**Hand-over after the customer visit: rail-mounted welding carriage**

Our customer makes welding equipment and sells it through dealers to fabrication shops. Those shops weld long seams by hand, and the weld varies as the welder tires. The customer wants a carriage on a track that carries a MIG/MAG torch along the seam, weaves it across, adjusts its height under power and senses where the seam lies. A hand pendant and a separate supply box belong to it.

- 150 sets a year.
- Straight seams of 1.5 m from one set-up. The track travels in a van in one piece, at most 2.2 m long, and is clamped to the shop's welding table or to an upright fixture.
- Travel up to 50 mm/s with 450 N of pull on the level. Upright seams too. The carriage must not run down when power fails.
- Weave at least 100 mm wide, at up to 50 mm/s.
- At least 50 mm of powered height.
- Nozzle up to 300 mm from the middle of the track with the weave centred.
- Torches with necks of 16 to 22 mm. The torch mount carries 5 kg, hose drag included.
- It follows a seam that wanders, without the welder steering.
- One person sets the carriage on the track anywhere along it, without tools, and can push it freely to the start.
- Complete set under 30 kg.
- 230 V mains, 120 W at most.
- One button at the welder's hand stops all motion and the arc. A broken or unplugged pendant cable does the same.
- Spatter, grinding dust and stray welding current are normal there.
- Ring tracks for pipes will follow and should not need a new carriage body.

The maker has a general machine shop with sheet-metal, welding and assembly departments. Foundries, moulders, extruders, gear cutters, heat treaters, platers and board assemblers are within reach.

## Design

**Loads at the end of a long arm**

The 5 kg at the torch is 49 N. In the layout below, with weave, feed and short rod fully out and the short rod level, it hangs 474 mm from the track's middle and 460 mm ahead of the front rollers. I estimate the carriage with slide, arm, probe and torch at 13.4 kg. Upright, the drive therefore lifts (13.4 + 5) x 9.81 = 181 N, so the 450 N level pull governs.

**Staying on the track**

1. *A rail, not wheels on the plate.* A tractor on the work needs magnets to climb an upright seam and a guide to keep a set distance from it. The rail is a 2 m aluminium extrusion, 104 x 8 mm, with 45 degree edges. Six brackets stand 312 mm apart: 100 N at mid-span bends the plate about 0.2 mm, but at twice the spacing 1.6 mm.

2. *Grooved rollers grip both edges.* There are eight hardened 30 mm rollers, four of them on sliding blocks. A cam lever shuts each pair of sliding rollers through disc springs: 300 N/mm x 2 mm = 600 N. The payload lifts the far edge by 49 x 422 / 104 = 200 N and the rear rollers by 49 x 460 / 160 = 140 N. Even if one corner took both and a quarter of the pinion's lift, 700 x tan 20° / 4 = 64 N, 404 N on 45 degree flanks stays below the 565 N that the opening springs leave; the overhanging slide's own weight is still to be added. Opened, the blocks move 6.5 mm. The rollers overlap the rail by 3 mm a side, so the carriage lifts off with 0.5 mm to spare.

3. *Brackets that can tilt.* Each roller bracket hangs on two shoulder screws and is held level by one small screw. Without that screw it can follow a ring track.

**Pulling 450 N, yet free to push**

4. *Rack and pinion, not a friction wheel.* At a friction of 0.15, a wheel would need 450 / 0.15 = 3 kN of pressure. A steel rack of module 2 meets a 17-tooth pinion. The motor gives 6 N m through 24:36 teeth: 6 x 1.5 x 0.9 / 0.017 = 476 N. Speed is 3000 / 66 x 24/36 x π x 34 mm / 60 s = 54 mm/s. At the 700 N peak the tooth root sees 700 / (10 x 2 x 0.3) = 117 MPa.

5. *One dowel fixes the rack to the rail.* Its screws stand in 5.5 mm holes, so steel and aluminium can grow apart.

6. *The drive rocks out of mesh.* Motor, gears and pinion sit in one cradle. A crank knob lifts the pinion nearly 5 mm, against 4 mm of tooth engagement, and rests past dead centre either way. A spring-applied brake is to hold the carriage upright.

**Moving the torch without moving the arc's height**

7. *A straight weave.* A pendulum arm 300 mm long would lift the nozzle 4 mm at 50 mm of swing. Instead a beam slides on two 12 mm rails over four fixed blocks. The payload puts about 650 N on the worst block, where this size usually takes 3.9 kN at rest. An 18-tooth pinion gives 1.6 x 0.9 / 0.009 = 160 N at 55 mm/s. Stroke is 118 mm between rubber buffers. This axis has a brake too, for when it stands upright.

8. *A screw for height.* Tr10x2 holds its load without a brake. It gives 0.22 x 2π x 0.3 / 0.002 = 207 N at 8.4 mm/s over 60 mm.

9. *Round rods and split clamps for hand settings.* At the holder the 22 mm rod sees 49 x 345 / 1040 = 16 MPa, against a yield of about 240 MPa. It bends and twists by about 2 mm at the torch, which the height setting takes out. A 16 mm rod would give about 7 mm. A round rack feeds the torch 180 mm along the seam.

10. *Phenolic half shells round the torch neck* keep welding current out of the bearings. They are exchanged for other necks.

**Sensing and stopping**

11. *A touch probe, not an optical one,* because smoke and spatter can blind optics. It rides on the torch's rod, 77 mm from the nozzle along the track.

12. *The stop is wired, not programmed.* The stop button opens a loop through the pendant cable. A relay then cuts all drives, the arc contact opens and both brakes fall in.

13. *Plugs that can't be swapped.* Pendant, slide, probe, supply and arc connectors have 7, 5, 4, 3 and 2 poles. The torch hose is anchored at a handle, with a bow of slack before it.

**Making 150 a year**

- Rail: extruded, sawn, drilled in a jig. Its section is constant, so the die pays.
- Chassis, brackets, slide and clamps: milled 6061. Casting tools don't pay for so many different pieces. Inside corners are rounded for the cutter.
- Rods and posts: turned 6061.
- Pinion shaft and gears: turned and hobbed 42CrMo4, hardened except for the hand-turned feed pinion. Rollers: 100Cr6, hardened and ground.
- Supply box: bent 1.5 mm steel. Pendant and weave hood: bent 5052.
- Pendant grips: moulded ABS, 300 a year from one simple tool. A hollow shell with screw wells would be slow to mill.
- Bought: gearmotors, guides, bearings, lead screw, springs, levers, connectors, converter, display, probe, torch.

**Assembly and service**

1. Pin and screw the rack to the rail, the rail to its brackets and the far stop block to the rail.
2. Build the cradle complete and lower it into the chassis; fit the clutch knob.
3. Fit the weave drive, then the beam, pleated covers and hood.
4. Build the roller brackets, run them onto the rail, fix the stop at its near end and screw the chassis to the brackets.
5. Fit deck, board and connector head. Its leads are looped, so the head lifts 100 mm while plugged in.
6. Build the height slide aside and clamp it in its stand.
7. Add arm, probe, torch and hose anchor; then supply box and pendant.

**Check against the brief**

- 1.5 m seam: met, 1,718 mm between the limit switches. Track under 2.2 m: met, 2.0 m. Shop clamps reach through the brackets onto their 8 mm foot bars; on an upright fixture this is to be tested.
- 50 mm/s: met by calculation, 54 mm/s. 450 N: not shown, as 476 N rests on a guessed gear efficiency of 0.9 and omits the rollers' drag; to be measured, and a stronger gearmotor fitted if it falls short.
- Upright travel: met by calculation, 181 N needed. Holding without power: to be tested with the pinion in mesh (the brake's rating, not fixed yet, must exceed 181 x 0.017 / 1.5 / 66 = 0.031 N m), missed with the clutch open. Then nothing holds the carriage, so it must be held by hand first. The knob must not lift the pinion until a sprung catch has dropped into the rack, and the catch must stay there until the pinion is back, unless a lever at the handle is squeezed. The drive is jogged by up to a tooth, 6.3 mm, so that each finds its gap; room for the catch has to be found.
- Weave: met, 118 mm at 55 mm/s. Height: met, 58 mm between the end switches.
- Nozzle at 300 mm: met, 337 mm.
- 5 kg at the torch: the arm's rod and the weave guides hold by calculation; the height guide is to be tested. The clamps must resist up to 49 x 385 mm = 18.9 N m, plus the slide's and arm's own weight, at the height slide's stand: to be tested.
- Necks: 16 mm met. A 22 mm neck leaves a liner only 1 mm thick, not in the model yet: to be tested, and the clamp's 24 mm seat widened if it cracks.
- Seam following: missed with a wide weave, else to be tested. The probe leads the arc in one travel direction only, and it weaves with the torch, up to 59 mm off the seam, where it can't feel it. The control's program, not in the model yet, must therefore first trace the seam without arc or weaving, then weld from the stored path with the probe raised by hand. That costs a second run, doesn't see the plates warp and, at a weave of 100 mm, leaves (118 - 100) / 2 = 9 mm a side for the seam to wander. This stays open: the probe needs a mount that doesn't weave, or the customer must say whether these limits will do.
- Setting on without tools: to be tested, since the open rollers clear the rail by only 0.5 mm. A rail 0.5 mm wider, which the pads allow for, takes all of that, so the cam needs more throw. Pushing freely: met, with the clutch open; once the catch is in, to be tested with its lever squeezed.
- Under 30 kg: 25.7 kg estimated, to be weighed.
- 120 W: about 110 W estimated at rated load, to be measured. Missed if all drives peak together: with the brakes, (3.2 + 1.1 + 0.6 + 0.3) x 24 = 125 W before the converter's loss. The control must cap their sum.
- Stop button and broken cable: the wired loop provides for both, to be tested. A rated emergency stop: missed. The loop must become one, with a latching button to ISO 13850, a second loop through the cable and a safety relay whose doubled, monitored contacts cut drives, brakes and arc. Pendant and head need room for them, and whether the pendant's 7 poles suffice is to be checked.
- Spatter, dust and stray current: covers, seals, wipers and the neck's liners, to be tested.
- Ring tracks: the brackets tilt; tooth mesh on a curve is to be worked out and tested.
- Weak spot, still open: the rail overhangs its last bracket by 277 mm and is softest there: 100 N at its end bends it about 5 mm. A 1.5 m seam begun at the near end takes the rollers only 5 mm past that bracket; to go further, the rail needs another.
- At the far end the limit switch cuts the drive 14 mm before the stop block. If the switch fails, a block held by a thumb screw would stop only a carriage pushed by hand; a driven one would run off the rail and fall. So two M6 screws hold the block to the rail against the 700 N peak plus, with that end down, the weight: 700 + 181 = 881 N. The push comes up to 24 mm above the rail and the screws stand 10 mm from the block's rear edge, so each is pulled with 881 x 24 / 10 / 2 = 1,057 N. Its 6 mm of thread in the rail sees 1,057 / (π x 6 x 6 / 2) = 19 MPa. The jolt of motor and gears stopped from full speed comes on top and is to be tested. The block can't be shifted by hand. At the near end the same push bends the 8 mm bumper pin with 881 x 13.5 / 50 = 238 MPa, which an unhardened ISO 2338 pin may not bear: it must be hardened or thicker.

The model that follows still lacks the catch, the emergency stop, the cam's larger throw and the stronger bumper pin. All four must be in it before the carriage is released.

design.py (build123d, millimetres) builds the pieces and their assembly, and ends with product, the parts list, where each made piece names the folder of its shop programs. Its other words: bodies: what moves as one, the first standing still; joins: how the copies of a body hold; joints: a tree, each at 0 in the pose drawn; stops: copies that meet at the end of a range; loops: pins that close a linkage; couples: gears, screws, belts and cables; followers: pushed along until they touch; springs: their two ends; cables: drawn only; order: each copy with the way it comes from, and how far; show: about six seconds of the product at work; along: threaded on before the wire is fixed; beside: lies by the product; slings: cloth or cord fast to two bodies; yearly: how many are made in a year; spec: the ratings, loads, sizes and flows of such a product; turn: leaves its place by turning; drives: what moves each axis; tools: tool points with their payload; unit: two parts of one bought reducer or screw. Part 1 of 4:

FILE: design.py
"""Rail-guided welding carriage with linear oscillator, motorised height slide, seam probe, pendant and supply box.

x runs across the track (the torch is on the minus side), y along it, z up.
"""
from functools import cache
from math import acos, atan2, cos, degrees, pi, radians, sin, tan

from build123d import *


X, Y, Z = Vector(1, 0, 0), Vector(0, 1, 0), Vector(0, 0, 1)
CUT = Mode.SUBTRACT

# ---------------------------------------------------------------- sizes

CLEAR = {2.5: 2.9, 3: 3.4, 4: 4.5, 5: 5.5, 6: 6.6, 8: 9}  # ISO 273 medium
COUNTERBORE = {3: 6.5, 4: 8, 5: 10, 6: 11, 8: 14}
SUNK_HEAD = 2.24  # ISO 10642, times the thread
LEAD_IN = 0.5
EDGE = 1
EDGE_BREAK = 0.3  # of square edges on pieces that are too large to tumble
SLIT = 1.5
ROD_D, ROD_PLAY = 22, 0.04
PORT_THREAD, SENSOR_THREAD = 16, 8
SOCKET_HOLE, SOCKET_FLANGE, SOCKET_SCREW, SOCKET_SCREW_PITCH = 16.2, (24, 2), 2.5, 18
SHEET_PLAY = 0.4  # a side, between a cover and its base, before their powder coat
BACKLASH = 0.1
SEAT_FIT = 0.01  # of bearings: N7 bores, k5 shafts; H7 where a ring slides in
UNDERCUT = (0.6, 0.2, 2)  # DIN 509 E: radius, depth, width

# Track
RAIL_W, RAIL_T, RAIL_VEE, RAIL_LENGTH, RAIL_START = 104, 8, 3, 2000, -617
RIB_W, RIB_H = 16.2, 4
RACK_MODULE, RACK_W, RACK_H, RACK_GAPS = 2, 10, 14, 318
RACK_FIRST = (RAIL_LENGTH - RACK_GAPS * pi * RACK_MODULE) / 2
RACK_SCREWS, RACK_TAPPED = [(0, 70 + 310 * i, 0) for i in range(7)], 7.5
RACK_PIN, RACK_PIN_D, RACK_HOLE = (0, 1030, 0), 5, 5.5  # one dowel takes the pull; the wide holes let rail and rack grow apart over 65 K each way
STAND_W, STAND_H, STAND_T = 200, 96, 16
STAND_PLACES = [155 + 312 * i for i in range(6)]
RAIL_SCREWS = (-31, 31)
RAIL_TOP = STAND_H + RAIL_T
CONTACT_PLACE, CONTACT_LENGTH, CONTACT_H, CONTACT_SCREWS = 1975, 20, 24, [(-15.5, 10), (15.5, 10)]
CONTACT_WING, CONTACT_STEPS = 10, (RIB_H + 0.5, RACK_H + 1)
DOG_X, DOG_W, DOG_H, DOG_PLACE, DOG_LENGTH, DOG_SCREWS = 14.5, 12, 5, 20, 40, (8, 32)

# Chassis: from the middle of its front face, level with the floor's underside
BODY_W, BODY_L, BODY_H, BODY_AT = 200, 204, 58, (0, 26, 142)
FLOOR, WALL, FRONT_WALL, REAR_WALL = 6, 6, 8, 10
SKIRT, LUG_DEPTH, LUG_WIDTHS = 17, 20, (20, 30)
REAR_SLOPE = (5, 22)
DECK_T, DECK_BEVEL = 8, 6
DECK_SCREWS = [(x, y) for x in (-88, 88) for y in (14, 186)]
HEAD_W, HEAD_L, HEAD_H, HEAD_WALL = 188, 112, 39, 4
HEAD_SCREWS = [(-66, 7), (66, 7), (-86, 104), (86, 104)]
PENDANT_SEAT_D, PENDANT_SEAT_T = 44, 2
HEAD_PORT_Z, GLAND_X, SOCKETS_X, SWITCH_X, ARC_SOCKET_Y = 19, 62, (27, -28), -62, 76
HANDLE_D, HANDLE_LEG, HANDLE_GRIP, HANDLE_BEND, HANDLE_RISE = 14, 67, 175, 25, 32
HANDLE_MOUTH, HANDLE_DEPTH, HANDLE_SCREW, HANDLE_HOLE = (HEAD_W / 2, 24, 20), 18, 8, 5.2
MAIN_BOARD, MAIN_BOARD_Y, STANDOFF_H = (140, 70), 51, 6
MAIN_BOARD_HOLES = [(x, y) for x in (-65, 65) for y in (-30, 30)]
MAIN_PLUGS = {"J1": (-62, 15), "J2": (-44, 27.5), "J3": (18, 26), "J4": (-26, 26), "J5": (-11, 26), "J6": (0, 26), "J7": (40, 26),
              "J8": (33, 13), "J9": (-14, 13), "J10": (60, 13)}

# Roller brackets: from the middle of the underside
BRACKET_W, BRACKET_L, BRACKET_H, BRACKET_Z = 187.8, 64, 20, -21
BRACKETS_Y, BRACKET_PIVOT, BRACKET_AXIS = (44, 170), 24, 11
BRACKET_LOCK = 7  # a screw on the torch side holds each bracket level, and comes out for a ring track
BRACKET_BEVEL = 4  # lets a bracket tilt 20 degrees for a ring track
SHOULDER_D, SHOULDER_L, SHOULDER_SEAT = 10, 12, 7  # ISO 7379 pivot screws in H7 holes; they set the depth of the travel mesh
ROLLER_X, ROLLERS_Y, ROLLER_Z = 64, (-17, 17), -21
ROLLER_D, ROLLER_FACES, ROLLER_LIP_D = 30, (-6.5, 8), 16
ROLLER_CLIP = (20, 1.1)  # groove to DIN 472
ROLLER_BEARING = (7, 19, 10, 10.5)  # bore, outside, width, inner ring
ROLLER_PIN_LENGTH, ROLLER_PIN_TAPPED, BLOCK_T = 19, 12, 13
BLOCK_SCREWS = [(-85, 0), (-63, 0)]
TOWER_X, WINDOW_X, GUIDES_Y, GUIDE_D, GUIDE_START = (36, 57), (22, 64.5), (-12, 12), 8, 12
CAM_X, CAM_D, CAM_THROW, CAM_T, CAM_JOURNAL, CAM_SEAT = 86, 22, 5, 12, 10, 16
CAM_END_PLAY, CAM_GROOVE_D, CAM_GROOVE_W = 0.25, 7, 0.95  # under the clip; groove to DIN 6799
CAM_CLIP_D, CAM_CLIP_T = 14, 0.9  # DIN 6799 7, which turns clear of the chassis' skirt
CAM_SHUT, CAM_SWING, LEVER_SHUT, LEVER_D, STOP_PIN_D = 160, 137, -64, 8, 6  # shut, the cam is 20 degrees and 0.3 past its dead centre
PAD_D, PAD_T, PAD_STEM, PAD_STROKE = 12, 3.5, 6, 0.5  # the pad follows a rail that is 0.5 wider or narrower
DISC_STACK = (6.2, 12.5, 8)  # ten disc springs in a row, 10 free: 600 N shut, 690 N at dead centre
LIMIT_PLACES, LIMIT_FACES = [(DOG_X, -25), (-28, 12)], (DOG_H + 1, CONTACT_WING + 1)  # front and rear: in the bracket, and above the rail
BUMPER_D, BUMPER_L, BUMPER_SEAT = 8, 30, 15

# Travel drive: from the pinion's axis, above the middle of the rack
PINION_TEETH, PINION_Y, PINION_FACE = 17, 107, (-6, 7)
PINION_R = RACK_MODULE * PINION_TEETH / 2
SPUR_MODULE, WHEEL_TEETH, GEAR_TEETH, SPUR_FACE, SPUR_X, MOTOR_ANGLE = 1.5, 36, 24, 10, 72, 70
SPUR_CENTRES = SPUR_MODULE * (WHEEL_TEETH + GEAR_TEETH) / 2
MOTOR_AXIS = (SPUR_CENTRES * cos(radians(MOTOR_ANGLE)), SPUR_CENTRES * sin(radians(MOTOR_ANGLE)))
SHAFT_D, SHAFT_END, KEY_W, KEY_SEAT, KEY_TOP = 12, 85, 4, 3.5, 7.8
PINION_BEARING, SHAFT_BEARING = (15, 28, 7, 19.2), (12, 28, 8, 17.1)
CRADLE_X, MOTOR_FACE, CRADLE_FORK, CRADLE_ARM, CRADLE_PIVOT = (9, 70), 64, (21, 58), (17, 34), (76, 25)
PIVOT_SCREWS = [(30, 59), (49, 59)]
CLUTCH_AXIS, CLUTCH_THROW, CLUTCH_D, CLUTCH_BOSS, CLUTCH_GAP, CLUTCH_LENGTH = (-25, 49), 3.5, 16, 86, 0.7, 28.7
CLUTCH_KNOB, CRANK_PIN_DEPTH, CRANK_IN_MESH = (32, 14), 9, 82
WAVE_WASHER = (17, 24, 0.3)  # bore, outside, strip
# Gearmotors: case, gearbox length, motor length, pilot, hole circle, shaft, shaft length
TRAVEL_MOTOR = (42, 46, 62, 22, 32, 12, 26)
WEAVE_MOTOR = (32, 32, 44, 16, 26, 8, 18)
HEIGHT_MOTOR = (25, 22, 31, 7, 17, 4, 12)
MOTOR_KEYS, KEY_PLAY = {12: (4, 7.5), 8: (2, 4.8)}, 0.2  # DIN 6885, by shaft: width, and top from the axis

# Oscillator: from the middle of the beam's top, level with y = 0
WEAVE_STROKE, WEAVE_AT, BEAM_TOP = 118, 34, 194
BEAM_L, BEAM_Y, BEAM_H, BEAM_LIP, BEAM_BEVEL = 196, (-50, 25), 20, 7, 6
HOOD_T, HOOD_H, HOOD_FRONT = 2, 64, 41
HOOD_SCREWS = [(-36, -10), (-6, -10)]
CURTAIN_Y, CURTAIN_Z, PLEATS, CURTAIN_STRIP, CURTAIN_SCREWS_Z = (17.5, 24.5), (-60, -8), 13, 3, (-54, -14)
WEAVE_RAILS_Y, WEAVE_BLOCKS_X = (-33.5, -6), (-20, 20)
WEAVE_BLOCK_HOLES = [(a, b) for a in (-7.5, 7.5) for b in (-10, 10)]  # MGN12C
WEAVE_RAIL_HOLES = [25 * (i - 3.5) for i in range(8)]
FINE_MODULE, FINE_TEETH = 1, 18
FINE_R = FINE_MODULE * FINE_TEETH / 2
WEAVE_RACK_Y, WEAVE_RACK_H, WEAVE_RACK_GAPS, WEAVE_RACK_LENGTH, WEAVE_RACK_SCREWS = 9.5, 12, 43, 136, (-55, 0, 55)
WEAVE_AXIS_Z, HOME_SWITCH, HOME_OUT = 25, (19, 40), 10.5
TONGUE_SCREWS, TONGUE_PINS, TONGUE_WELL = [(x, z) for x in (-20, 20) for z in (-3.5, 10.5)], [(x, 3.5) for x in (-20, 20)], 9
TONGUE_L, TONGUE_Z, TONGUE_ROOT, TONGUE_FOOT, TONGUE_FLANGE, TONGUE_RELIEF, BUFFER_H = 73, (2, 19), (50, 17), -9, 5, 8, 3
TONGUE_W = BEAM_L - WEAVE_STROKE - 2 * BUFFER_H
STAND_X, STAND_Y, STAND_L, STAND_AXIS, STAND_CLAMP_SCREWS, STAND_CLAMP_Z = 38, -22, 64, 28, (-20, 20), 47
STAND_FOOT_SCREWS = [(-22, 2), (22, 2)]
PIVOT_ROD_LENGTH = 155

# Height slide: from the foot of the base's front face
SLIDE_AT, COLUMN_W, COLUMN_D, COLUMN_H, BASE_T = (-18, -64, 120), 66, 36, 122, 8
SLIDE_PIVOT = (STAND_Y - SLIDE_AT[1], BEAM_TOP + STAND_AXIS - SLIDE_AT[2])
SLOTS_X, FIN_W = (-12, 12), 7
FIN_Z, FIN_SCREWS_Z, KEY_DEPTH = (52, 83), (58, 77), 2
COLUMN_WALL, COLUMN_RELIEF, CARRIER_FRONT, CARRIER_STEP, CARRIER_SEAT, CARRIER_BACK = 3, -24, -32, -28, -23, -9
HEIGHT_RANGE, CARRIER_Z, CARRIER_H, LIFT_BLOCK_Z = (-22, 38), 60, 48, 55  # at the foot of the stroke the rod lever still clears the rack
COLUMN_SCREWS = [(x, z) for x in (-29.7, 29.7) for z in (12, 70)]
LIFT_RAIL_X, LIFT_RAIL_SEAT, LIFT_RAIL_HOLES, LEAD_SCREW, LEAD, LEAD_NUT_D = -9, 1, (32, 92), (17, -20), 2, 14
LIFT_BLOCK_W, LIFT_BLOCK_HOLES = 34, [(a, b) for a in (-13, 13) for b in (-13, 13)]  # EGH15CA
END_SWITCHES = [(16, CARRIER_Z + end + lead) for end, lead in zip(HEIGHT_RANGE, (-4, 4))]  # see the carrier's rib 1 before each stop
SCREW_BEARING = (6, 19, 6, 10.2)
CASE_X, CASE_Y, CASE_R, CASE_H, CASE_WALL, PLATE_RIM, PLATE_T, LID_T = (-42, 42), (-40, 32), 5, 99, 4, 6, 14, 10
CASE_SCREWS = [(x, y) for x in (-35, 35) for y in (-33, 25)]
LID_R, LID_SCREW_SEAT, CASE_FRONT_SCREW = 8, 4, 8.5
CASE_FOOT_SCREWS = [(x, y) for x in (-37, 37) for y in (-33, 25)]
CASE_SOCKETS = [(-2, 27), (-2, 73)]
PLATE_SCREWS, UPRIGHT_SCREWS = [(-22, 20), (22, 20)], [(-12, 4.5), (16, 4.5)]
UPRIGHT_Y, SHELF_Z, SLIDE_BOARD, SLIDE_BOARD_AT = (1, 8), (28, 32), (54, 84), (2, 11, 48)
SLIDE_BOARD_HOLES = [(x, y) for x in (-22, 22) for y in (-37, 37)]
SLIDE_PLUGS = {"J1": (-9, -29), "J2": (20, -17), "J3": (20, 20), "J4": (7, -29)}  # J1 and J4 lie under the lid
LEAD_HOLE = (24, -3)

# Torch arm
ROD_AXIS, ROD_LENGTH, ROD_START = (-66, 77), 300, 6
HOLDER_W, HOLDER_Z, HOLDER_PLATE, HOLDER_FRONT, HOLDER_LEVER_Z = 36, (51, 117), 6, -84, 59
HOLDER_SCREWS_X, HOLDER_SCREWS_Z, HOLDER_SCREW_SEAT = (-10, 10), (98, 111), 7.5
CARRIER_PLATE_Y, HOLDER_KEY_W = (-47, -41), 28  # the plate passes 1 before the slide's case
HOLDER_RELIEF = 0.3  # beside the key, so that the holder bears only on the key's face, under its screws
RACK_HOLDER_X, RACK_RISE, FEED_PINION_Y = -250, 26, -6
RACK_HOLDER = ((-19, 35), (-20, 30), (-16, 45))
RACK_SLEEVE, RACK_CLAMP_SCREW, RACK_LOCK_Y, BUSH_D, BUSH_SEAT, BUSH_H = -45, (24, 21), 19, 21, 8, 18
FEED_SHAFT_D, FEED_FACE, FEED_LENGTH, FEED_PIN = 10, 18, 62, 53
ROUND_RACK_LENGTH, ROUND_RACK_PITCH, ROUND_RACK_FIRST, ROUND_RACK_GAPS, RACK_CENTRE = 300, 9, 45, 70, 6
FEED_RANGE, KEYWAY_W, KEYWAY_FLOOR, KEYWAY_START = (-87, 93), 4.2, 9, 88
BLOCK_Y, BLOCK_ANGLE, BLOCK_SIDE, BLOCK_ENDS, BLOCK_OFFSET, BLOCK_LEVERS = -153, 55, 30, (-30, 56), 26, (-21, 47)
SHORT_ROD_LENGTH, SHORT_ROD_OUT, SPIGOT_D, SPIGOT_L = 100, 50, 14, 14
SWIVEL_SIDE, SWIVEL_LENGTH, SWIVEL_PIVOT, SWIVEL_LEVER, TORCH_PIVOT_D = 26, 51, 28, 43, 14
TORCH_TILT, NECK_D, NECK_Y, LINER_D, NECK_BEND, NECK_BEND_R, NECK_STRAIGHTS = 8, 16, -24, 24, 32, 60, (18, 26)
CLAMP_X, CLAMP_Z, CLAMP_STUD_X, CLAMP_GAP, JAW_FRONT, KNUCKLE_R, KNUCKLE_H = (-27, 27), (-20, 10), -19, 2, -42, 7.5, 10
CLAMP_HINGE = (CLAMP_X[1] - KNUCKLE_R, NECK_Y)  # in the plane where the clamp parts, so that the jaw lifts straight off the neck
LINER_COLLAR, LINER_SCREW = (36, 2.5), (7.5, 13)
CLAMP_MID, TORCH_PIVOT_L, JAW_SLOTS = sum(CLAMP_Z) / 2, SWIVEL_SIDE + 0.1, (10, CLAMP_STUD_X + 5)
PROBE_CLAMP_X, POST_X, POST_LENGTH, POST_FOOT, POST_TAPPED = -282, -25, 132, -73, 20
PROBE_CLAMP_SCREWS, PROBE_CLAMP_T, PROBE_CLAMP_LEG, PROBE_CLAMP_ARM = [(0, -18.5), (-44, 36)], 32, (-12, 12), (20, 52)
PROBE_SIDE, PROBE_Y = 44, (-25, 85)

# Hose anchor: from the handle's axis
ANCHOR_Y, SADDLE_T, ANCHOR_W, ANCHOR_T, ANCHOR_STUDS, ANCHOR_LEVER_Z, SLEEVE_D = 155, 8, 26, 28, (-24, 24), -17, 26
ANCHOR_POST_X, ANCHOR_POST_D, ANCHOR_POST_L, ANCHOR_POST_TOP, ANCHOR_TAPPED, ANCHOR_SCREW_X = 24, 20, 90, 36, 16, 43

# Supply box: from the middle of its underside
SUPPLY_W, SUPPLY_L, SUPPLY_H, SUPPLY_T, SUPPLY_LIP = 136, 196, 108, 1.5, 22
SUPPLY_AT, SUPPLY_TURN = (290, -234, 4), -3.5
SUPPLY_HANDLE_D, SUPPLY_HANDLE_SPAN, SUPPLY_HANDLE_H, SUPPLY_HANDLE_BEND, SUPPLY_HANDLE_TAPPED = 15, 172, 66, 28, 14
COVER_SCREWS, FILTER_SCREWS = [(-70, 14), (70, 14)], [(-80, 86), (-20, 86)]
SUPPLY_FEET = [(x, y) for x in (-50, 50) for y in (-80, 80)]
MAINS_GLAND = (30, 29)
OUTPUT_SOCKET, MAINS_SWITCH, FUSE_HOLDER = (-10, 62), (36, 80), (-42, 80)
CONVERTER_AT, CONVERTER_SCREWS, EARTH_STUD, COVER_EARTH = (-10, 8), (-39, 39), (52, -55), (0, 70)

# Pendant: from the middle of its underside
PENDANT_W, PENDANT_L, PENDANT_H, PENDANT_T, TRAY_T = 160, 230, 51, 2, 3
PENDANT_AT, PENDANT_TURN = (-468, 720, 7), 34
GUARDS, GUARD_R, GUARD_BAR, GUARD_LEG = (69, 81), 13, 7, 9
KNOBS, TOGGLES, BUTTONS = [(-52, 84), (0, 44), (52, 84)], [(-52, 44), (0, 84), (52, 44)], [(-52, -88), (52, -88)]
DISPLAY_Y, DISPLAY_WINDOW, PENDANT_SOCKET_Z = -28, (108, 60), 23
PENDANT_LIP, SPACER_D, SPACER_H = 31, 4.2, 8
DISPLAY_SCREWS = [(x, DISPLAY_Y + y) for x in (-63, 63) for y in (-28, 28)]
GRIP_L, GRIP_W, GRIP_H, GRIP_Y, GRIP_Z = 170, 46, 22, 26, 23
GRIP_WALL, GRIP_RIM, GRIP_SCREWS = 2.5, 2, (-45, 45)
MAGNET, PENDANT_FEET = (0, 40), [(x, y) for x in (-55, 55) for y in (-85, 85)]  # it parks between the handles, plug to the rear
PENDANT_BOARD = (100, 60)
PENDANT_BOARD_HOLES = [(x, y) for x in (-45, 45) for y in (-25, 25)]
PENDANT_PLUGS = {"J1": (0, -24), "J2": (1, -12), "J3": (-18, 24), "J4": (18, 24), "J5": (28, -24)}


# ---------------------------------------------------------------- features, used inside BuildPart

def about(width, middle=0):
    return middle - width / 2, middle + width / 2


def polar(radius, angle):
    return radius * cos(radians(angle)), radius * sin(radians(angle))


def tight(pin):
    """The reamer for a hole that an m6 dowel is pressed into."""
    return pin - (0.01 if pin < 5 else 0.02)


def hole_circle(diameter, centre=(0, 0), first=45):
    return [(centre[0] + u, centre[1] + v) for u, v in (polar(diameter / 2, first + 90 * i) for i in range(4))]


def facing(point, way, turn=0):
    """A place whose z axis points that way; its x axis is y where z lies along x, and x where z lies along y or z."""
    way = Vector(way).normalized()
    side = Y if abs(way.X) > 0.5 else X
    return Plane(point, side - way * side.dot(way), way).location * Rot(0, 0, turn)


def outline(corners):
    """A face through corners (u, v) or (u, v, radius)."""
    with BuildSketch() as sketch:
        with BuildLine():
            Polyline([c[:2] for c in corners], close=True)
        make_face()
        for u, v, radius in (c for c in corners if len(c) == 3 and c[2]):
            fillet(sketch.vertices().sort_by_distance((u, v, 0))[0], radius)
    return sketch.face()


def prism(corners, along, span, mode=Mode.ADD):
    """Extrudes an outline along X (corners in y, z), Y (x, z) or Z (x, y)."""
    plane = Plane.YZ if along == X else Plane.XZ if along == Y else Plane.XY
    extrude(Pos(along * span[0]) * plane.location * outline(corners), span[1] - span[0], dir=along, mode=mode)


def block(xs, ys, zs, radius=0, along=Z, mode=Mode.ADD):
    """A box between limits, with its edges along one axis rounded."""
    us, vs, span = (ys, zs, xs) if along == X else (xs, zs, ys) if along == Y else (xs, ys, zs)
    prism([(us[i], vs[j], radius) for i, j in ((0, 0), (1, 0), (1, 1), (0, 1))], along, span, mode)


def turned(profile, place=Location(), mode=Mode.ADD):
    """Revolves corners (radius, z) about the z axis of a place."""
    revolve(place * Plane.XZ.location * outline(profile), place.z_axis, mode=mode)


def boss(diameter, points, way, length, mode=Mode.ADD):
    with Locations([facing(p, way) for p in points]):
        Cylinder(diameter / 2, length, align=(Align.CENTER, Align.CENTER, Align.MIN), mode=mode)


def holes(diameter, points, way, depth):
    boss(diameter, points, way, depth, CUT)


def countersinks(mouth, diameter, points, way):
    with Locations([facing(p, way) for p in points]):
        Cone(mouth / 2, diameter / 2, (mouth - diameter) / 2, align=(Align.CENTER, Align.CENTER, Align.MIN), mode=CUT)


def bores(diameter, points, way, depth, through=False):
    """Fitting holes with a lead-in, at both ends if they go through."""
    holes(diameter, points, way, depth)
    countersinks(diameter + 2 * LEAD_IN, diameter, points, way)
    if through:
        countersinks(diameter + 2 * LEAD_IN, diameter, [Vector(p) + way * depth for p in points], -way)


def sunk_holes(size, points, way, depth):
    """For ISO 10642 screws."""
    holes(CLEAR[size], points, way, depth)
    countersinks(SUNK_HEAD * size, CLEAR[size], points, way)


def capped_holes(size, points, way, depth, head):
    """For ISO 4762 screws whose heads bear so far under the face."""
    holes(CLEAR[size], points, way, depth)
    holes(COUNTERBORE[size], points, way, head)


SOCKET_SCREWS = [(u, v) for u in about(SOCKET_SCREW_PITCH) for v in about(SOCKET_SCREW_PITCH)]


def socket_screws(point, way):
    return [(facing(point, way) * Pos(u, v)).position for u, v in SOCKET_SCREWS]


def socket_holes(points, way, depth):
    """For a round socket with a square flange."""
    holes(SOCKET_HOLE, points, way, depth)
    holes(SOCKET_SCREW, [screw for point in points for screw in socket_screws(point, way)], way, depth)


def break_ends(part, axis, size=EDGE, ends=(0, -1)):
    """Chamfers the rim of the outermost faces along an axis."""
    flats = part.faces().filter_by(axis).group_by(axis)
    chamfer([edge for i in ends for face in flats[i] for edge in face.outer_wire().edges()], size)


def gear_outline(module, teeth):
    """Involute teeth, 20 degrees, the first on +x."""
    pitch = module * teeth / 2
    base, root, tip = pitch * cos(radians(20)), pitch - 1.25 * module, pitch + module
    involute = lambda r: degrees(tan(acos(base / r)) - acos(base / r))
    half = lambda r: 90 / teeth - degrees(BACKLASH / 2 / pitch) + involute(pitch) - involute(max(r, base))
    foot = max(base, root)
    with BuildSketch() as sketch:
        with BuildLine():
            for middle in (360 * i / teeth for i in range(teeth)):
                for side in (-1, 1):
                    flank = [polar(r, middle + side * half(r)) for r in (root, foot, pitch, tip)]
                    if foot > root:
                        Line(flank[:2])
                    ThreePointArc(flank[1:])
                CenterArc((0, 0), tip, middle - half(tip), 2 * half(tip))
                CenterArc((0, 0), root, middle + half(root), 360 / teeth - 2 * half(root))
        make_face()
    return sketch.face()


def rack_gaps(module, count, plane, width):
    """Cuts tooth gaps along a plane's x axis, which is the pitch line, from its origin on."""
    half = lambda height: pi * module / 4 + BACKLASH / 2 + height * tan(radians(20))
    floor, top = -1.25 * module, 2 * module
    gap = outline([(-half(floor), floor), (half(floor), floor), (half(top), top), (-half(top), top)])
    gaps = Sketch([plane.location * Pos((i + 0.5) * pi * module, 0) * gap for i in range(count)])
    extrude(Pos(plane.z_dir * -width / 2) * gaps, width, dir=plane.z_dir, mode=CUT)


def shaft_profile(steps, start=0, bore=0, edge=LEAD_IN):
    """Corners of a turned piece from its steps (diameter, z where it ends), chamfered at both ends."""
    corners, z = [], start
    for diameter, end in steps:
        corners += [(diameter / 2, z), (diameter / 2, end)]
        z = end
    (first, _), (last, _) = corners[0], corners[-1]
    return [(bore / 2, start), (first - edge, start), (first, start + edge), *corners[1:-1], (last, z - edge), (last - edge, z), (bore / 2, z)]


# ---------------------------------------------------------------- track

RAIL_HALF = [(RAIL_W / 2 - RAIL_VEE, 0), (RAIL_W / 2, RAIL_VEE), (RAIL_W / 2, RAIL_T - RAIL_VEE), (RAIL_W / 2 - RAIL_VEE, RAIL_T),
             (RIB_W / 2, RAIL_T), (RIB_W / 2, RAIL_T + RIB_H), (RACK_W / 2 + 0.1, RAIL_T + RIB_H), (RACK_W / 2 + 0.1, RAIL_T)]
RAIL_SECTION = RAIL_HALF + [(-x, z) for x, z in reversed(RAIL_HALF)]
DOG_HOLES = [(DOG_X, DOG_PLACE + y, 0) for y in DOG_SCREWS]
CONTACT_HOLES = [(x, CONTACT_PLACE + y, 0) for x, y in CONTACT_SCREWS]


def make_rail():
    with BuildPart() as rail:
        prism(RAIL_SECTION, Y, (0, RAIL_LENGTH))
        sunk_holes(6, [(x, y, RAIL_T) for x in RAIL_SCREWS for y in STAND_PLACES], -Z, RAIL_T)
        holes(RACK_HOLE, RACK_SCREWS, Z, RAIL_T)
        holes(tight(RACK_PIN_D), [RACK_PIN], Z, RAIL_T)
        holes(4, DOG_HOLES, Z, RAIL_T)
        holes(6, CONTACT_HOLES, Z, RAIL_T)
    return rail.part


def make_track_rack():
    with BuildPart() as rack:
        block(about(RACK_W), (0, RAIL_LENGTH), (0, RACK_H))
        rack_gaps(RACK_MODULE, RACK_GAPS, Plane((0, RACK_FIRST, RACK_H - RACK_MODULE), Y, X), 2 * RACK_W)
        holes(4, RACK_SCREWS, Z, RACK_TAPPED)
        holes(RACK_PIN_D + 0.05, [RACK_PIN], Z, RACK_TAPPED)
    return rack.part


def make_track_bracket():
    half = [(STAND_W / 2, 0), (STAND_W / 2, 10, 3), (39, 80, 8), (39, STAND_H), (23, STAND_H), (23, 66, 10)]
    with BuildPart() as bracket:
        prism(half + [(-c[0], *c[1:]) for c in reversed(half)], Y, about(STAND_T))
        prism([(-90, 8, 4.5), (90, 8, 4.5), (24, 48, 60), (-24, 48, 60)], Y, about(STAND_T), CUT)
        holes(17, [(x, -STAND_T / 2, 56) for x in (-39, 39)], Y, STAND_T)
        holes(6, [(x, 0, STAND_H) for x in RAIL_SCREWS], -Z, 16)
    return bracket.part


def make_contact_block():
    """Straddles the rack, screwed to the rail; its steel wing trips the limit switch 14 before its bridge, which also stops a carriage that is driven."""
    with BuildPart() as contact:
        block((-38, 22), (-34, CONTACT_LENGTH), (0, CONTACT_H), 3)
        block((-40, 30), (-40, 0), (CONTACT_WING, CONTACT_H), mode=CUT)
        block((-18, 30), (-40, 0), (0, CONTACT_H), 7, mode=CUT)
        block((-9, 9), (0, CONTACT_LENGTH), (0, CONTACT_STEPS[0]), mode=CUT)
        block((-RACK_W / 2, 9), (0, CONTACT_LENGTH), (0, CONTACT_STEPS[1]), mode=CUT)
        holes(CLEAR[6], [(x, y, 0) for x, y in CONTACT_SCREWS], Z, CONTACT_H)
    return contact.part


def make_end_dog():
    """Lies behind the rack, under all that moves; it trips the front limit switch 21 before it stops the bumper pin."""
    with BuildPart() as dog:
        block(about(DOG_W), (0, DOG_LENGTH), (0, DOG_H))
        sunk_holes(4, [(0, y, DOG_H) for y in DOG_SCREWS], -Z, DOG_H)
    return dog.part


# ---------------------------------------------------------------- body

BRACKET_PIVOTS_Y = (BRACKETS_Y[0] + BRACKET_PIVOT, BRACKETS_Y[1] - BRACKET_PIVOT)
BRACKET_LOCKS_Y = (BRACKETS_Y[0] - BRACKET_LOCK, BRACKETS_Y[1] + BRACKET_LOCK)
PIVOTS_Z = BRACKET_Z + BRACKET_AXIS
LIMITS_AT = [(x, middle + y) for middle, (x, y) in zip(BRACKETS_Y, LIMIT_PLACES)]
PINION_Z = RAIL_TOP + RACK_H - RACK_MODULE + PINION_R - BODY_AT[2]
DECK_L = BODY_L - REAR_SLOPE[0]


def make_chassis():
    side, rear, clutch_y = BODY_W / 2 - WALL, BODY_L - REAR_WALL, PINION_Y + CLUTCH_AXIS[0]
    front_corner = [(80, FRONT_WALL, 7), (80, 21, 5), (side, 21, 7)]
    rear_corner = [(side, 179, 7), (80, 179, 5), (80, rear, 7)]
    clutch_boss = [(side, clutch_y - 22, 7), (CLUTCH_BOSS, clutch_y - 14, 3), (CLUTCH_BOSS, clutch_y + 14, 3), (side, clutch_y + 22, 7)]
    near_side = [(-x, y, r) for x, y, r in reversed(front_corner + rear_corner)]
    lug = [(LUG_WIDTHS[1], 0), (LUG_WIDTHS[1], -SKIRT), (LUG_WIDTHS[1] / 2, -SKIRT, 6), (LUG_WIDTHS[0] / 2, -LUG_DEPTH, 6)]
    with BuildPart() as chassis:
        block(about(BODY_W), (0, BODY_L), (-SKIRT, BODY_H), 4)
        for y in BRACKET_PIVOTS_Y:
            prism([(y + c[0], *c[1:]) for c in lug] + [(y - c[0], *c[1:]) for c in reversed(lug)], X, about(BODY_W))
        prism([(BODY_L, BODY_H - REAR_SLOPE[1]), (BODY_L, BODY_H), (DECK_L, BODY_H)], X, about(BODY_W), CUT)
        prism(front_corner + clutch_boss + rear_corner + near_side, Z, (FLOOR, BODY_H), CUT)
        block((-side, side), (FRONT_WALL, BODY_L + 10), (-LUG_DEPTH, 0), 4.5, mode=CUT)  # between the skirts
        block((-12, CLUTCH_BOSS), (PINION_Y - 35, PINION_Y + 41), (0, FLOOR), 7, mode=CUT)  # the cradle hangs through the floor
        for hand in (-1, 1):
            bores(SHOULDER_D, [(hand * BODY_W / 2, y, PIVOTS_Z) for y in BRACKET_PIVOTS_Y], X * -hand, WALL)
        holes(CLEAR[4], [(-BODY_W / 2, y, PIVOTS_Z) for y in BRACKET_LOCKS_Y], X, WALL)
        holes(4, [(x, y, BODY_H) for x, y in DECK_SCREWS], -Z, 11)
        holes(14, LIMITS_AT, Z, FLOOR)
        sunk_holes(6, [(x, PINION_Y + y, 0) for x, y in PIVOT_SCREWS], Z, FLOOR)
        bores(CLUTCH_D, [(BODY_W / 2, clutch_y, PINION_Z + CLUTCH_AXIS[1])], -X, BODY_W / 2 - CLUTCH_BOSS)
        # Front wall: weave motor, home switch and tongue
        holes(WEAVE_MOTOR[0] + 1, [(0, 0, WEAVE_AXIS_Z)], Y, FRONT_WALL)
        holes(SENSOR_THREAD, [(HOME_SWITCH[0], 0, HOME_SWITCH[1])], Y, FRONT_WALL)
        holes(5, [(x, 0, z) for x, z in TONGUE_SCREWS], Y, FRONT_WALL)
        bores(tight(4), [(x, 0, z) for x, z in TONGUE_PINS], Y, 6)
    return chassis.part


def make_deck():
    with BuildPart() as deck:
        block(about(BODY_W), (0, DECK_L), (0, DECK_T))
        chamfer(deck.edges().group_by(Axis.Z)[-1].sort_by(Axis.Y)[1:], DECK_BEVEL)
        block(about(BODY_W), (0, BODY_L), (0, DECK_T), 4, mode=Mode.INTERSECT)
        block((-80, 80), (14, 184), (0, DECK_T / 2), 9, mode=CUT)
        block((-70, 70), (88, 100), (0, DECK_T), 5, mode=CUT)  # cable way
        sunk_holes(4, [(x, y, DECK_T) for x, y in DECK_SCREWS], -Z, DECK_T)
        holes(4, [(x, y, 0) for x, y in HEAD_SCREWS], Z, DECK_T)
        holes(3, [(x, MAIN_BOARD_Y + y, 0) for x, y in MAIN_BOARD_HOLES], Z, DECK_T)
    return deck.part


def handle_way(side):
    return Vector(side * cos(radians(HANDLE_RISE)), 0, sin(radians(HANDLE_RISE)))


def handle_root(side, along=0):
    """A point on a handle's leg, measured from the floor of its socket in the head."""
    return Vector(side * HANDLE_MOUTH[0], *HANDLE_MOUTH[1:]) + handle_way(side) * (along - HANDLE_DEPTH)


HANDLE_SCREWS = [handle_root(side, HANDLE_SCREW) - Y * HANDLE_MOUTH[1] for side in (-1, 1)]


def make_connector_head():
    side, rear = HEAD_W / 2 - HEAD_WALL, HEAD_L - HEAD_WALL
    half = [(52, HEAD_WALL, 5), (60, 13, 3), (73, 13, 5), (73, 48, 5), (side, 48, 5), (side, 97, 5), (79, 97, 4), (79, rear, 5)]
    with BuildPart() as head:
        block(about(HEAD_W), (0, HEAD_L), (0, HEAD_H), 4)
        break_ends(head, Axis.Z, 2, ends=(-1,))
        prism(half + [(-x, y, r) for x, y, r in reversed(half)], Z, (0, HEAD_H - HEAD_WALL), CUT)
        capped_holes(4, [(x, y, HEAD_H) for x, y in HEAD_SCREWS], -Z, HEAD_H, 6)
        holes(PORT_THREAD, [(x, HEAD_L, HEAD_PORT_Z) for x in (GLAND_X, SWITCH_X)], -Y, HEAD_WALL)
        socket_holes([(x, HEAD_L, HEAD_PORT_Z) for x in SOCKETS_X], -Y, HEAD_WALL)
        socket_holes([(HEAD_W / 2, ARC_SOCKET_Y, HEAD_PORT_Z)], -X, HEAD_WALL)
        for hand in (-1, 1):
            holes(HANDLE_D + 0.1, [handle_root(hand)], handle_way(hand), 2 * HANDLE_DEPTH)
        holes(5, HANDLE_SCREWS, Y, 44)
        capped_holes(5, HANDLE_SCREWS, Y, HANDLE_MOUTH[1], 5)
        holes(PENDANT_SEAT_D + 1, [(0, HEAD_L / 2, HEAD_H)], -Z, PENDANT_SEAT_T)
    return head.part


def make_pendant_seat():
    """A steel disc in the head's top, for the pendant's magnet."""
    with BuildPart() as seat:
        boss(PENDANT_SEAT_D, [(0, 0, 0)], Z, PENDANT_SEAT_T)
    return seat.part


def make_handle():
    with BuildPart() as handle:
        with BuildLine():
            FilletPolyline((0, 0, 0), (0, 0, HANDLE_LEG), (HANDLE_GRIP, 0, HANDLE_LEG), radius=HANDLE_BEND)
        with BuildSketch():
            Circle(HANDLE_D / 2)
        sweep()
        chamfer([face.edge() for face in handle.faces().filter_by(GeomType.PLANE)], EDGE)
        holes(HANDLE_HOLE, [(-HANDLE_D, 0, HANDLE_SCREW)], X, 2 * HANDLE_D)
    return handle.part


# ---------------------------------------------------------------- roller brackets

def cam_place(swing=0):
    return Location((CAM_X, 0, 0), (0, 0, CAM_SHUT + swing))


def lever_place(swing=0):
    """In the middle of the cam's disc, with x along the lever."""
    return cam_place(swing) * Location((CAM_THROW, 0, -CAM_T / 2), (0, 0, LEVER_SHUT - CAM_SHUT))


STOP_PINS = [(lever_place(swing) * Pos(20, side * (LEVER_D + STOP_PIN_D) / 2, CAM_T / 2)).position for swing, side in ((0, -1), (CAM_SWING, 1))]


def roller_bracket(inward, limit_switch, bumper=False):
    """inward: the way along y to the pinion, where the bracket's pivot lies."""
    end, edge = BRACKET_W / 2, inward * BRACKET_L / 2
    with BuildPart() as bracket:
        block(about(BRACKET_W), about(BRACKET_L), (0, BRACKET_H))
        prism([(edge, BRACKET_H), (edge, BRACKET_H - BRACKET_BEVEL), (edge - inward * BRACKET_BEVEL, BRACKET_H)], X, about(BRACKET_W), CUT)
        block(WINDOW_X, (-22, 22), (0, BRACKET_H), 3.5, mode=CUT)
        block((-18, 6), (-24, 24), (0, BRACKET_H), 7, mode=CUT)
        block((CAM_X - 10, end + 10), (-10, 10), (CAM_SEAT, BRACKET_H), 4, mode=CUT)  # room for the cam's clip
        bores(CAM_JOURNAL, [(CAM_X, 0, 0)], Z, BRACKET_H)
        bores(tight(STOP_PIN_D), STOP_PINS, Z, 6.5)
        bores(tight(GUIDE_D), [(end, y, BRACKET_AXIS) for y in GUIDES_Y], -X, end - GUIDE_START)
        sunk_holes(6, [(x, y, BRACKET_H) for x, y in BLOCK_SCREWS], -Z, BRACKET_H)
        holes(SENSOR_THREAD, [limit_switch], Z, BRACKET_H)
        if bumper:
            bores(tight(BUMPER_D), [(DOG_X, 0)], Z, BUMPER_SEAT + 1)
        for side in (-1, 1):
            pivot = [(side * end, inward * BRACKET_PIVOT, BRACKET_AXIS)]
            bores(SHOULDER_D, pivot, X * -side, SHOULDER_SEAT)
            holes(8, pivot, X * -side, 24)
        holes(4, [(-end, -inward * BRACKET_LOCK, BRACKET_AXIS)], X, 9)
    return bracket.part


def make_front_bracket():
    return roller_bracket(1, LIMIT_PLACES[0], bumper=True)


def make_rear_bracket():
    return roller_bracket(-1, LIMIT_PLACES[1])


ROLLER_SEAT = ROLLER_Z + ROLLER_BEARING[2] / 2


def roller_seats(x, top):
    """Two bosses for the bearings' inner rings, bored for the roller pins."""
    seats = [(x, y, ROLLER_SEAT) for y in ROLLERS_Y]
    boss(10, seats, Z, -BLOCK_T - ROLLER_SEAT)
    bores(ROLLER_BEARING[0], seats, Z, 10)
    sunk_holes(4, [(x, y, top) for y in ROLLERS_Y], -Z, 10)


def make_fixed_block():
    with BuildPart() as fixed:
        block((-93, -55), (-26, 26), (-BLOCK_T, 0), 4)
        roller_seats(-ROLLER_X, 0)
        holes(6, BLOCK_SCREWS, -Z, BLOCK_T)
    return fixed.part


CAM_FACE = round(CAM_X + polar(CAM_THROW, CAM_SHUT)[0] - CAM_D / 2, 2)
BLOCK_PLAY = 0.1
PAD_Z, STACK_SEAT = -BLOCK_T / 2, CAM_FACE - PAD_T - DISC_STACK[2]
PAD_CLIP = CAM_FACE - TOWER_X[0] + PAD_STROKE


def make_sliding_block():
    with BuildPart() as sliding:
        block((TOWER_X[0], ROLLER_X + 6), (-26, 26), (-BLOCK_T, -BLOCK_PLAY), 3)
        block(TOWER_X, (-19, 19), (-BLOCK_PLAY, BRACKET_H - 1), 1.5)
        block((STACK_SEAT, CAM_X), about(22), (-BLOCK_T, 0), 4.5, mode=CUT)  # for the disc springs
        roller_seats(ROLLER_X, -BLOCK_PLAY)
        bores(PAD_STEM, [(TOWER_X[0], 0, PAD_Z)], X, STACK_SEAT - TOWER_X[0])
        bores(GUIDE_D + 0.05, [(TOWER_X[0], y, BRACKET_AXIS) for y in GUIDES_Y], X, TOWER_X[1] - TOWER_X[0])
    return sliding.part


def make_pressure_pad():
    """The cam bears on z = 0, the disc springs under the head; a clip keeps them loaded while the jaw is open."""
    stem = PAD_STEM - 0.05
    with BuildPart() as pad:
        turned(shaft_profile([(PAD_D, PAD_T), (stem, PAD_CLIP - 0.05), (5, PAD_CLIP + 0.7), (stem, PAD_CLIP + 3)]))
    return pad.part


ROLLER_ROOT = ROLLER_X - RAIL_W / 2 - (RAIL_T / 2 - RAIL_VEE)  # where the groove's flanks would meet
ROLLER_GROOVE = [(ROLLER_D / 2, ROLLER_ROOT - ROLLER_D / 2), (ROLLER_ROOT + 0.6, -0.6), (ROLLER_ROOT + 0.6, 0.6), (ROLLER_D / 2, ROLLER_D / 2 - ROLLER_ROOT)]


def make_roller():
    """It runs with its lip up; lip and circlip hold it on its bearing both ways."""
    (low, high), rim, seat, shoulder = ROLLER_FACES, ROLLER_D / 2, (ROLLER_BEARING[1] - SEAT_FIT) / 2, -ROLLER_BEARING[2] / 2
    corner, depth, width = UNDERCUT
    with BuildPart() as roller:
        turned([(ROLLER_LIP_D / 2, low), (rim - LEAD_IN, low), (rim, low + LEAD_IN), *ROLLER_GROOVE, (rim, high - LEAD_IN), (rim - LEAD_IN, high),
                (seat + LEAD_IN, high), (seat, high - LEAD_IN), (seat, shoulder + width), (seat + depth, shoulder + width - 4 * depth), (seat + depth, shoulder, corner), (ROLLER_LIP_D / 2, shoulder)])
        holes(ROLLER_CLIP[0], [(0, 0, -shoulder)], Z, ROLLER_CLIP[1])
    return roller.part


def make_roller_pin():
    with BuildPart() as pin:
        turned(shaft_profile([(10, 0), (ROLLER_BEARING[0], ROLLER_PIN_LENGTH)], start=-2.5, edge=0.4))
        holes(4, [(0, 0, ROLLER_PIN_LENGTH)], -Z, ROLLER_PIN_TAPPED)
    return pin.part


SPRING_D, SPRING_WIRE, SPRING_LENGTH = 11, 1, TOWER_X[0] - WINDOW_X[0]


def make_opening_spring():
    return make_ring(SPRING_D - 2 * SPRING_WIRE, SPRING_D, SPRING_LENGTH)


CAM_CLIP = CAM_SEAT + CAM_END_PLAY


def make_closing_cam():
    lever = Vector(*polar(1, LEVER_SHUT - CAM_SHUT))
    mouth = Vector(CAM_THROW, 0, -CAM_T / 2) + lever * (CAM_D / 2 - 1)
    with BuildPart() as cam:
        boss(CAM_D, [(CAM_THROW, 0, 0)], -Z, CAM_T)
        turned(shaft_profile([(CAM_JOURNAL - 0.05, CAM_CLIP), (CAM_GROOVE_D, CAM_CLIP + CAM_GROOVE_W), (CAM_JOURNAL - 0.05, CAM_SEAT + 3.5)], start=-1))
        holes(6, [mouth], -lever, 12)
        holes(LEVER_D + 0.5, [mouth], lever, 2)
    return cam.part


# ---------------------------------------------------------------- travel drive and clutch

# In mesh and out of it, the crank pin has passed its dead centre and rests on the end of the cradle's slot
CRANK_PIN = tuple(axis + throw for axis, throw in zip(CLUTCH_AXIS, polar(CLUTCH_THROW, -CRANK_IN_MESH)))
CLUTCH_SWING = 360 - 2 * (CRANK_IN_MESH - degrees(atan2(CLUTCH_AXIS[1] - CRADLE_PIVOT[1], CRADLE_PIVOT[0] - CLUTCH_AXIS[0])))
FLOOR_TOP = FLOOR - PINION_Z


def make_cradle():
    low, high = CRADLE_ARM
    arm = [(-19, -19, 17), (10, -19, 16), (35, low, 7), (85, low, 8), (85, high, 8)]
    width = CRADLE_X[1] - CRADLE_X[0]
    with BuildPart() as cradle:
        prism([*arm, (42, high, 7), (28, 19.5, 7), (-19, 19.5, 17)], X, (CRADLE_X[0], MOTOR_FACE))
        prism([*arm, (39, high, 7), (39, 64.5, 20), (-5, 64.5, 20), (-37, 56, 8), (-37, 37, 8), (-19, 26, 7)], X, (MOTOR_FACE, CRADLE_X[1]))
        block(CRADLE_FORK, (45, 95), (0, 40), 7, mode=CUT)
        block((MOTOR_FACE, CRADLE_X[1]), (CRANK_PIN[0] - 9, CRANK_PIN[0] + 3), about(6.1, CRANK_PIN[1]), 3, X, CUT)  # slot of the clutch's crank pin
        holes(24, [(CRADLE_X[0], 0, 0)], X, width)
        bores(PINION_BEARING[1] + SEAT_FIT, [(CRADLE_X[0], 0, 0)], X, PINION_BEARING[2])
        bores(SHAFT_BEARING[1] - SEAT_FIT, [(CRADLE_X[1], 0, 0)], -X, SHAFT_BEARING[2])
        bores(8.05, [(CRADLE_X[0], *CRADLE_PIVOT)], X, width, through=True)
        holes(TRAVEL_MOTOR[3] + 0.1, [(MOTOR_FACE, *MOTOR_AXIS)], X, 10)
        sunk_holes(3, [(CRADLE_X[1], *p) for p in hole_circle(TRAVEL_MOTOR[4], MOTOR_AXIS)], -X, 10)
    return cradle.part


def make_pivot_block():
    xs = (CRADLE_FORK[0] + 0.1, CRADLE_FORK[1] - 0.1)
    with BuildPart() as pivot:
        block(xs, (52, 85), (FLOOR_TOP, FLOOR_TOP + 19), 2)
        bores(tight(8), [(xs[0], *CRADLE_PIVOT)], X, xs[1] - xs[0])
        holes(6, [(x, y, FLOOR_TOP) for x, y in PIVOT_SCREWS], Z, 19)
    return pivot.part


# Diameter, start and end of the two bearing seats; the shaft is relieved between them
SHAFT_SEATS = [(PINION_BEARING[0] + SEAT_FIT, CRADLE_X[0], CRADLE_X[0] + PINION_BEARING[2]), (SHAFT_D + SEAT_FIT, CRADLE_X[1] - SHAFT_BEARING[2], CRADLE_X[1] - LEAD_IN)]


def make_pinion_shaft():
    groove, (near, far) = SPUR_X + SPUR_FACE, SHAFT_SEATS
    with BuildPart() as shaft:
        turned(shaft_profile([(18, near[1]), (near[0], near[2]), (14, far[1]), (far[0], far[2]), (SHAFT_D - 0.02, groove), (10, groove + 1.25), (SHAFT_D - 0.02, SHAFT_END)]))
        extrude(Pos(0, 0, PINION_FACE[0]) * gear_outline(RACK_MODULE, PINION_TEETH), PINION_FACE[1] - PINION_FACE[0], dir=Z)
        with BuildSketch(Plane((KEY_SEAT, 0, SHAFT_END), Z, X)):  # DIN 6885, open at the end
            SlotCenterToCenter(2 * (SHAFT_END - SPUR_X), KEY_W)
        extrude(amount=KEY_W, mode=CUT)
    return shaft.part


def make_spur_wheel():
    hub = SPUR_X - CRADLE_X[1]
    with BuildPart() as wheel:
        extrude(gear_outline(SPUR_MODULE, WHEEL_TEETH), SPUR_FACE, dir=Z)
        boss(19, [(0, 0, 0)], -Z, hub - 1)
        bores(SHAFT_D, [(0, 0, 1 - hub)], Z, SPUR_FACE + hub)
        block((0, KEY_TOP), about(KEY_W), (-hub, SPUR_FACE), mode=CUT)  # DIN 6885
    return wheel.part


def hub_gear(module, teeth, face, hub_d, hub_length, bore, set_screw):
    """A pinion for a keyed motor shaft; its set screw bears on the key."""
    key, top = MOTOR_KEYS[bore]
    with BuildPart() as gear:
        turned(shaft_profile([(hub_d, face + hub_length)]))
        extrude(gear_outline(module, teeth), face, dir=Z)
        bores(bore, [(0, 0, 0)], Z, face + hub_length, through=True)
        block((0, top + KEY_PLAY), about(key), (0, face + hub_length), mode=CUT)
        holes(set_screw, [(0, 0, face + hub_length / 2)], X, hub_d)
    return gear.part


MOTOR_GEAR = (SPUR_MODULE, GEAR_TEETH, SPUR_FACE, 25, 8, TRAVEL_MOTOR[5], 4)
WEAVE_PINION = (FINE_MODULE, FINE_TEETH, 7, 15, 5.5, WEAVE_MOTOR[5], 3)


def make_motor_gear():
    return hub_gear(*MOTOR_GEAR)

def make_clutch_knob():
    """Knurled; the shaft points along +z, and its crank pin lies on +x."""
    groove = CLUTCH_GAP + BODY_W / 2 - CLUTCH_BOSS
    with BuildPart() as knob:
        turned(shaft_profile([(CLUTCH_KNOB[0], 0), (CLUTCH_D - 0.05, groove - 0.05), (12, groove + 1.3), (CLUTCH_D - 0.05, CLUTCH_LENGTH)], start=-CLUTCH_KNOB[1]))
        holes(tight(6), [(CLUTCH_THROW, 0, CLUTCH_LENGTH)], -Z, CRANK_PIN_DEPTH + 1)
    return knob.part


# ---------------------------------------------------------------- oscillator

def make_weave_pinion():
    return hub_gear(*WEAVE_PINION)


WEAVE_RACK_FIRST = -WEAVE_RACK_GAPS * pi * FINE_MODULE / 2


def make_weave_rack():
    with BuildPart() as rack:
        block(about(WEAVE_RACK_LENGTH), about(RACK_W), (0, WEAVE_RACK_H))
        rack_gaps(FINE_MODULE, WEAVE_RACK_GAPS, Plane((WEAVE_RACK_FIRST, 0, WEAVE_RACK_H - FINE_MODULE), X, -Y), 2 * RACK_W)
        holes(4, [(x, 0, 0) for x in WEAVE_RACK_SCREWS], Z, RACK_TAPPED)
    return rack.part


WEAVE_BLOCK_SCREWS = [(x + a, y - BODY_AT[1] + b) for y in WEAVE_RAILS_Y for x in WEAVE_BLOCKS_X for a, b in WEAVE_BLOCK_HOLES]
WEAVE_MOTOR_SCREWS = hole_circle(WEAVE_MOTOR[4], (0, WEAVE_AXIS_Z), 0)


def make_tongue():
    """Stands out from the chassis' front and carries the weave motor and the four guide blocks."""
    half = [(TONGUE_ROOT[0] / 2, TONGUE_Z[1]), (TONGUE_ROOT[0] / 2, 35), (13, 35, 4.5), (13, WEAVE_AXIS_Z + 17)]
    with BuildPart() as tongue:
        block(about(TONGUE_W), (-TONGUE_L, -TONGUE_ROOT[1]), TONGUE_Z)
        block(about(TONGUE_ROOT[0]), (-TONGUE_ROOT[1], 0), (TONGUE_FOOT, TONGUE_Z[1]))
        prism(half + [(-c[0], *c[1:]) for c in reversed(half)], Y, (-TONGUE_FLANGE, 0))
        block(about(18), (-36, -TONGUE_FLANGE), (TONGUE_RELIEF, TONGUE_Z[1]), 4.5, mode=CUT)  # under the pinion, and to slide it on
        bores(WEAVE_MOTOR[3] + 0.1, [(0, 0, WEAVE_AXIS_Z)], -Y, TONGUE_FLANGE)
        holes(CLEAR[3], [(x, 0, z) for x, z in WEAVE_MOTOR_SCREWS], -Y, TONGUE_FLANGE)
        holes(CLEAR[6], [(0, -TONGUE_L, WEAVE_MOTOR_SCREWS[3][1])], Y, TONGUE_L - TONGUE_FLANGE)  # for the driver
        holes(CLEAR[3], [(x, y, TONGUE_Z[0]) for x, y in WEAVE_BLOCK_SCREWS], Z, TONGUE_Z[1])
        holes(CLEAR[5], [(x, 0, z) for x, z in TONGUE_SCREWS], -Y, TONGUE_ROOT[1])
        holes(TONGUE_WELL, [(x, -TONGUE_ROOT[1], z) for x, z in TONGUE_SCREWS], -Y, TONGUE_L)
        bores(4.05, [(x, 0, z) for x, z in TONGUE_PINS], -Y, 7)
    return tongue.part


def make_weave_beam():
    with BuildPart() as beam:
        block(about(BEAM_L), BEAM_Y, (-BEAM_H, 0))
        chamfer(beam.edges().filter_by(Axis.X).group_by(Axis.Z)[-1].sort_by(Axis.Y)[0], BEAM_BEVEL)
        block(about(BEAM_L), (WEAVE_RACK_Y - RACK_W / 2, BEAM_Y[1]), (-BEAM_H, -BEAM_LIP), mode=CUT)  # shoulder for the rack
        holes(3, [(x, y, -BEAM_H) for x in WEAVE_RAIL_HOLES for y in WEAVE_RAILS_Y], Z, 6.5)
        sunk_holes(4, [(x, WEAVE_RACK_Y, 0) for x in WEAVE_RACK_SCREWS], -Z, BEAM_LIP)
        capped_holes(6, [(STAND_X + x, STAND_Y + y, -BEAM_H) for x, y in STAND_FOOT_SCREWS], Z, BEAM_H, 10)
        for side in (-1, 1):
            holes(4, [(side * BEAM_L / 2, y, z) for y, z in HOOD_SCREWS], X * -side, 11)
    return beam.part


def channel(width, height, thickness):
    """Section of a sheet bent to a U with an inside radius of one thickness; a negative height hangs its legs down."""
    out, inner, floor = width / 2, width / 2 - thickness, thickness if height > 0 else -thickness
    return [(-out, height), (-out, 0, 2 * thickness), (out, 0, 2 * thickness), (out, height), (inner, height), (inner, floor, thickness), (-inner, floor, thickness), (-inner, height)]


def flange(face, height, thickness, inward):
    """Section of a flange bent up from a floor, with its outside at face."""
    root, inner = face + inward * 3 * thickness, face + inward * thickness
    return [(root, 0), (face, 0, 2 * thickness), (face, height), (inner, height), (inner, thickness, thickness), (root, thickness)]


CURTAIN_SCREWS = [(sum(CURTAIN_Y) / 2, z) for z in CURTAIN_SCREWS_Z]


def make_weave_hood():
    front, inner = BEAM_Y[0], BEAM_L / 2
    with BuildPart() as hood:
        prism(channel(BEAM_L + 2 * HOOD_T, HOOD_H, HOOD_T), Y, BEAM_Y)
        block(about(2 * BEAM_L), (front, front + 2 * HOOD_T), (0, 2 * HOOD_T), mode=CUT)  # open corners
        prism(flange(front, HOOD_FRONT, HOOD_T, 1), X, (HOOD_T - inner, inner - HOOD_T))
        holes(CLEAR[4], [(-BEAM_L, y, HOOD_H + z) for y, z in HOOD_SCREWS], X, 2 * BEAM_L)
        holes(CLEAR[3], [(-BEAM_L, y, HOOD_H + z) for y, z in CURTAIN_SCREWS], X, 2 * BEAM_L)
    return hood.part


def make_pivot_stand():
    with BuildPart() as stand:
        prism([(-20, 0), (20, 0), (20, 60, 6), (-20, 60, 6)], X, about(STAND_L))
        break_ends(stand, Axis.X)
        bores(ROD_D, [(-STAND_L / 2, 0, STAND_AXIS)], X, STAND_L, through=True)
        holes(6, [(x, -20, STAND_CLAMP_Z) for x in STAND_CLAMP_SCREWS], Y, 40)
        capped_holes(6, [(x, -20, STAND_CLAMP_Z) for x in STAND_CLAMP_SCREWS], Y, 20, 6)
        holes(6, [(x, y, 0) for x, y in STAND_FOOT_SCREWS], Z, 14)
        block(about(STAND_L), about(SLIT), (STAND_AXIS, 60), mode=CUT)
    return stand.part


def make_pivot_rod():
    with BuildPart() as rod:
        turned(shaft_profile([(ROD_D - ROD_PLAY, PIVOT_ROD_LENGTH)], edge=EDGE))
        holes(6, [(0, -ROD_D, COLUMN_W / 2)], Y, 2 * ROD_D)
    return rod.part


# ---------------------------------------------------------------- height slide

CARRIER_SCREWS = [(LIFT_RAIL_X + across, LIFT_BLOCK_Z + along) for along, across in LIFT_BLOCK_HOLES]
HOLDER_BACK = CARRIER_PLATE_Y[0]
FIN_FACE, HOLDER_KEY = CARRIER_PLATE_Y[1] - KEY_DEPTH, HOLDER_BACK - KEY_DEPTH  # the fins key into the plate, and the plate into the rod holder


def make_slide_base():
    with BuildPart() as base:
        prism([(0, 0), (BASE_T, 0), (BASE_T, 82, 9), (60, 82, 14), (60, COLUMN_H, 6), (0, COLUMN_H)], X, about(COLUMN_W))
        bores(ROD_D, [(-COLUMN_W / 2, *SLIDE_PIVOT)], X, COLUMN_W, through=True)
        holes(tight(6), [(0, SLIDE_PIVOT[0], COLUMN_H)], -Z, 40)
        holes(5, [(x, y, COLUMN_H) for x, y in PLATE_SCREWS], -Z, 15)
        block(about(15.05, LIFT_RAIL_X), (0, LIFT_RAIL_SEAT), (0, COLUMN_H), mode=CUT)  # seat of the EGR15 rail
        holes(4, [(LIFT_RAIL_X, 0, z) for z in LIFT_RAIL_HOLES], Y, 12)
        holes(3, [(x, 0, z) for x, z in END_SWITCHES], Y, BASE_T)
        holes(CLEAR[3], [(x, 0, z) for x, z in COLUMN_SCREWS], Y, BASE_T)
    return base.part
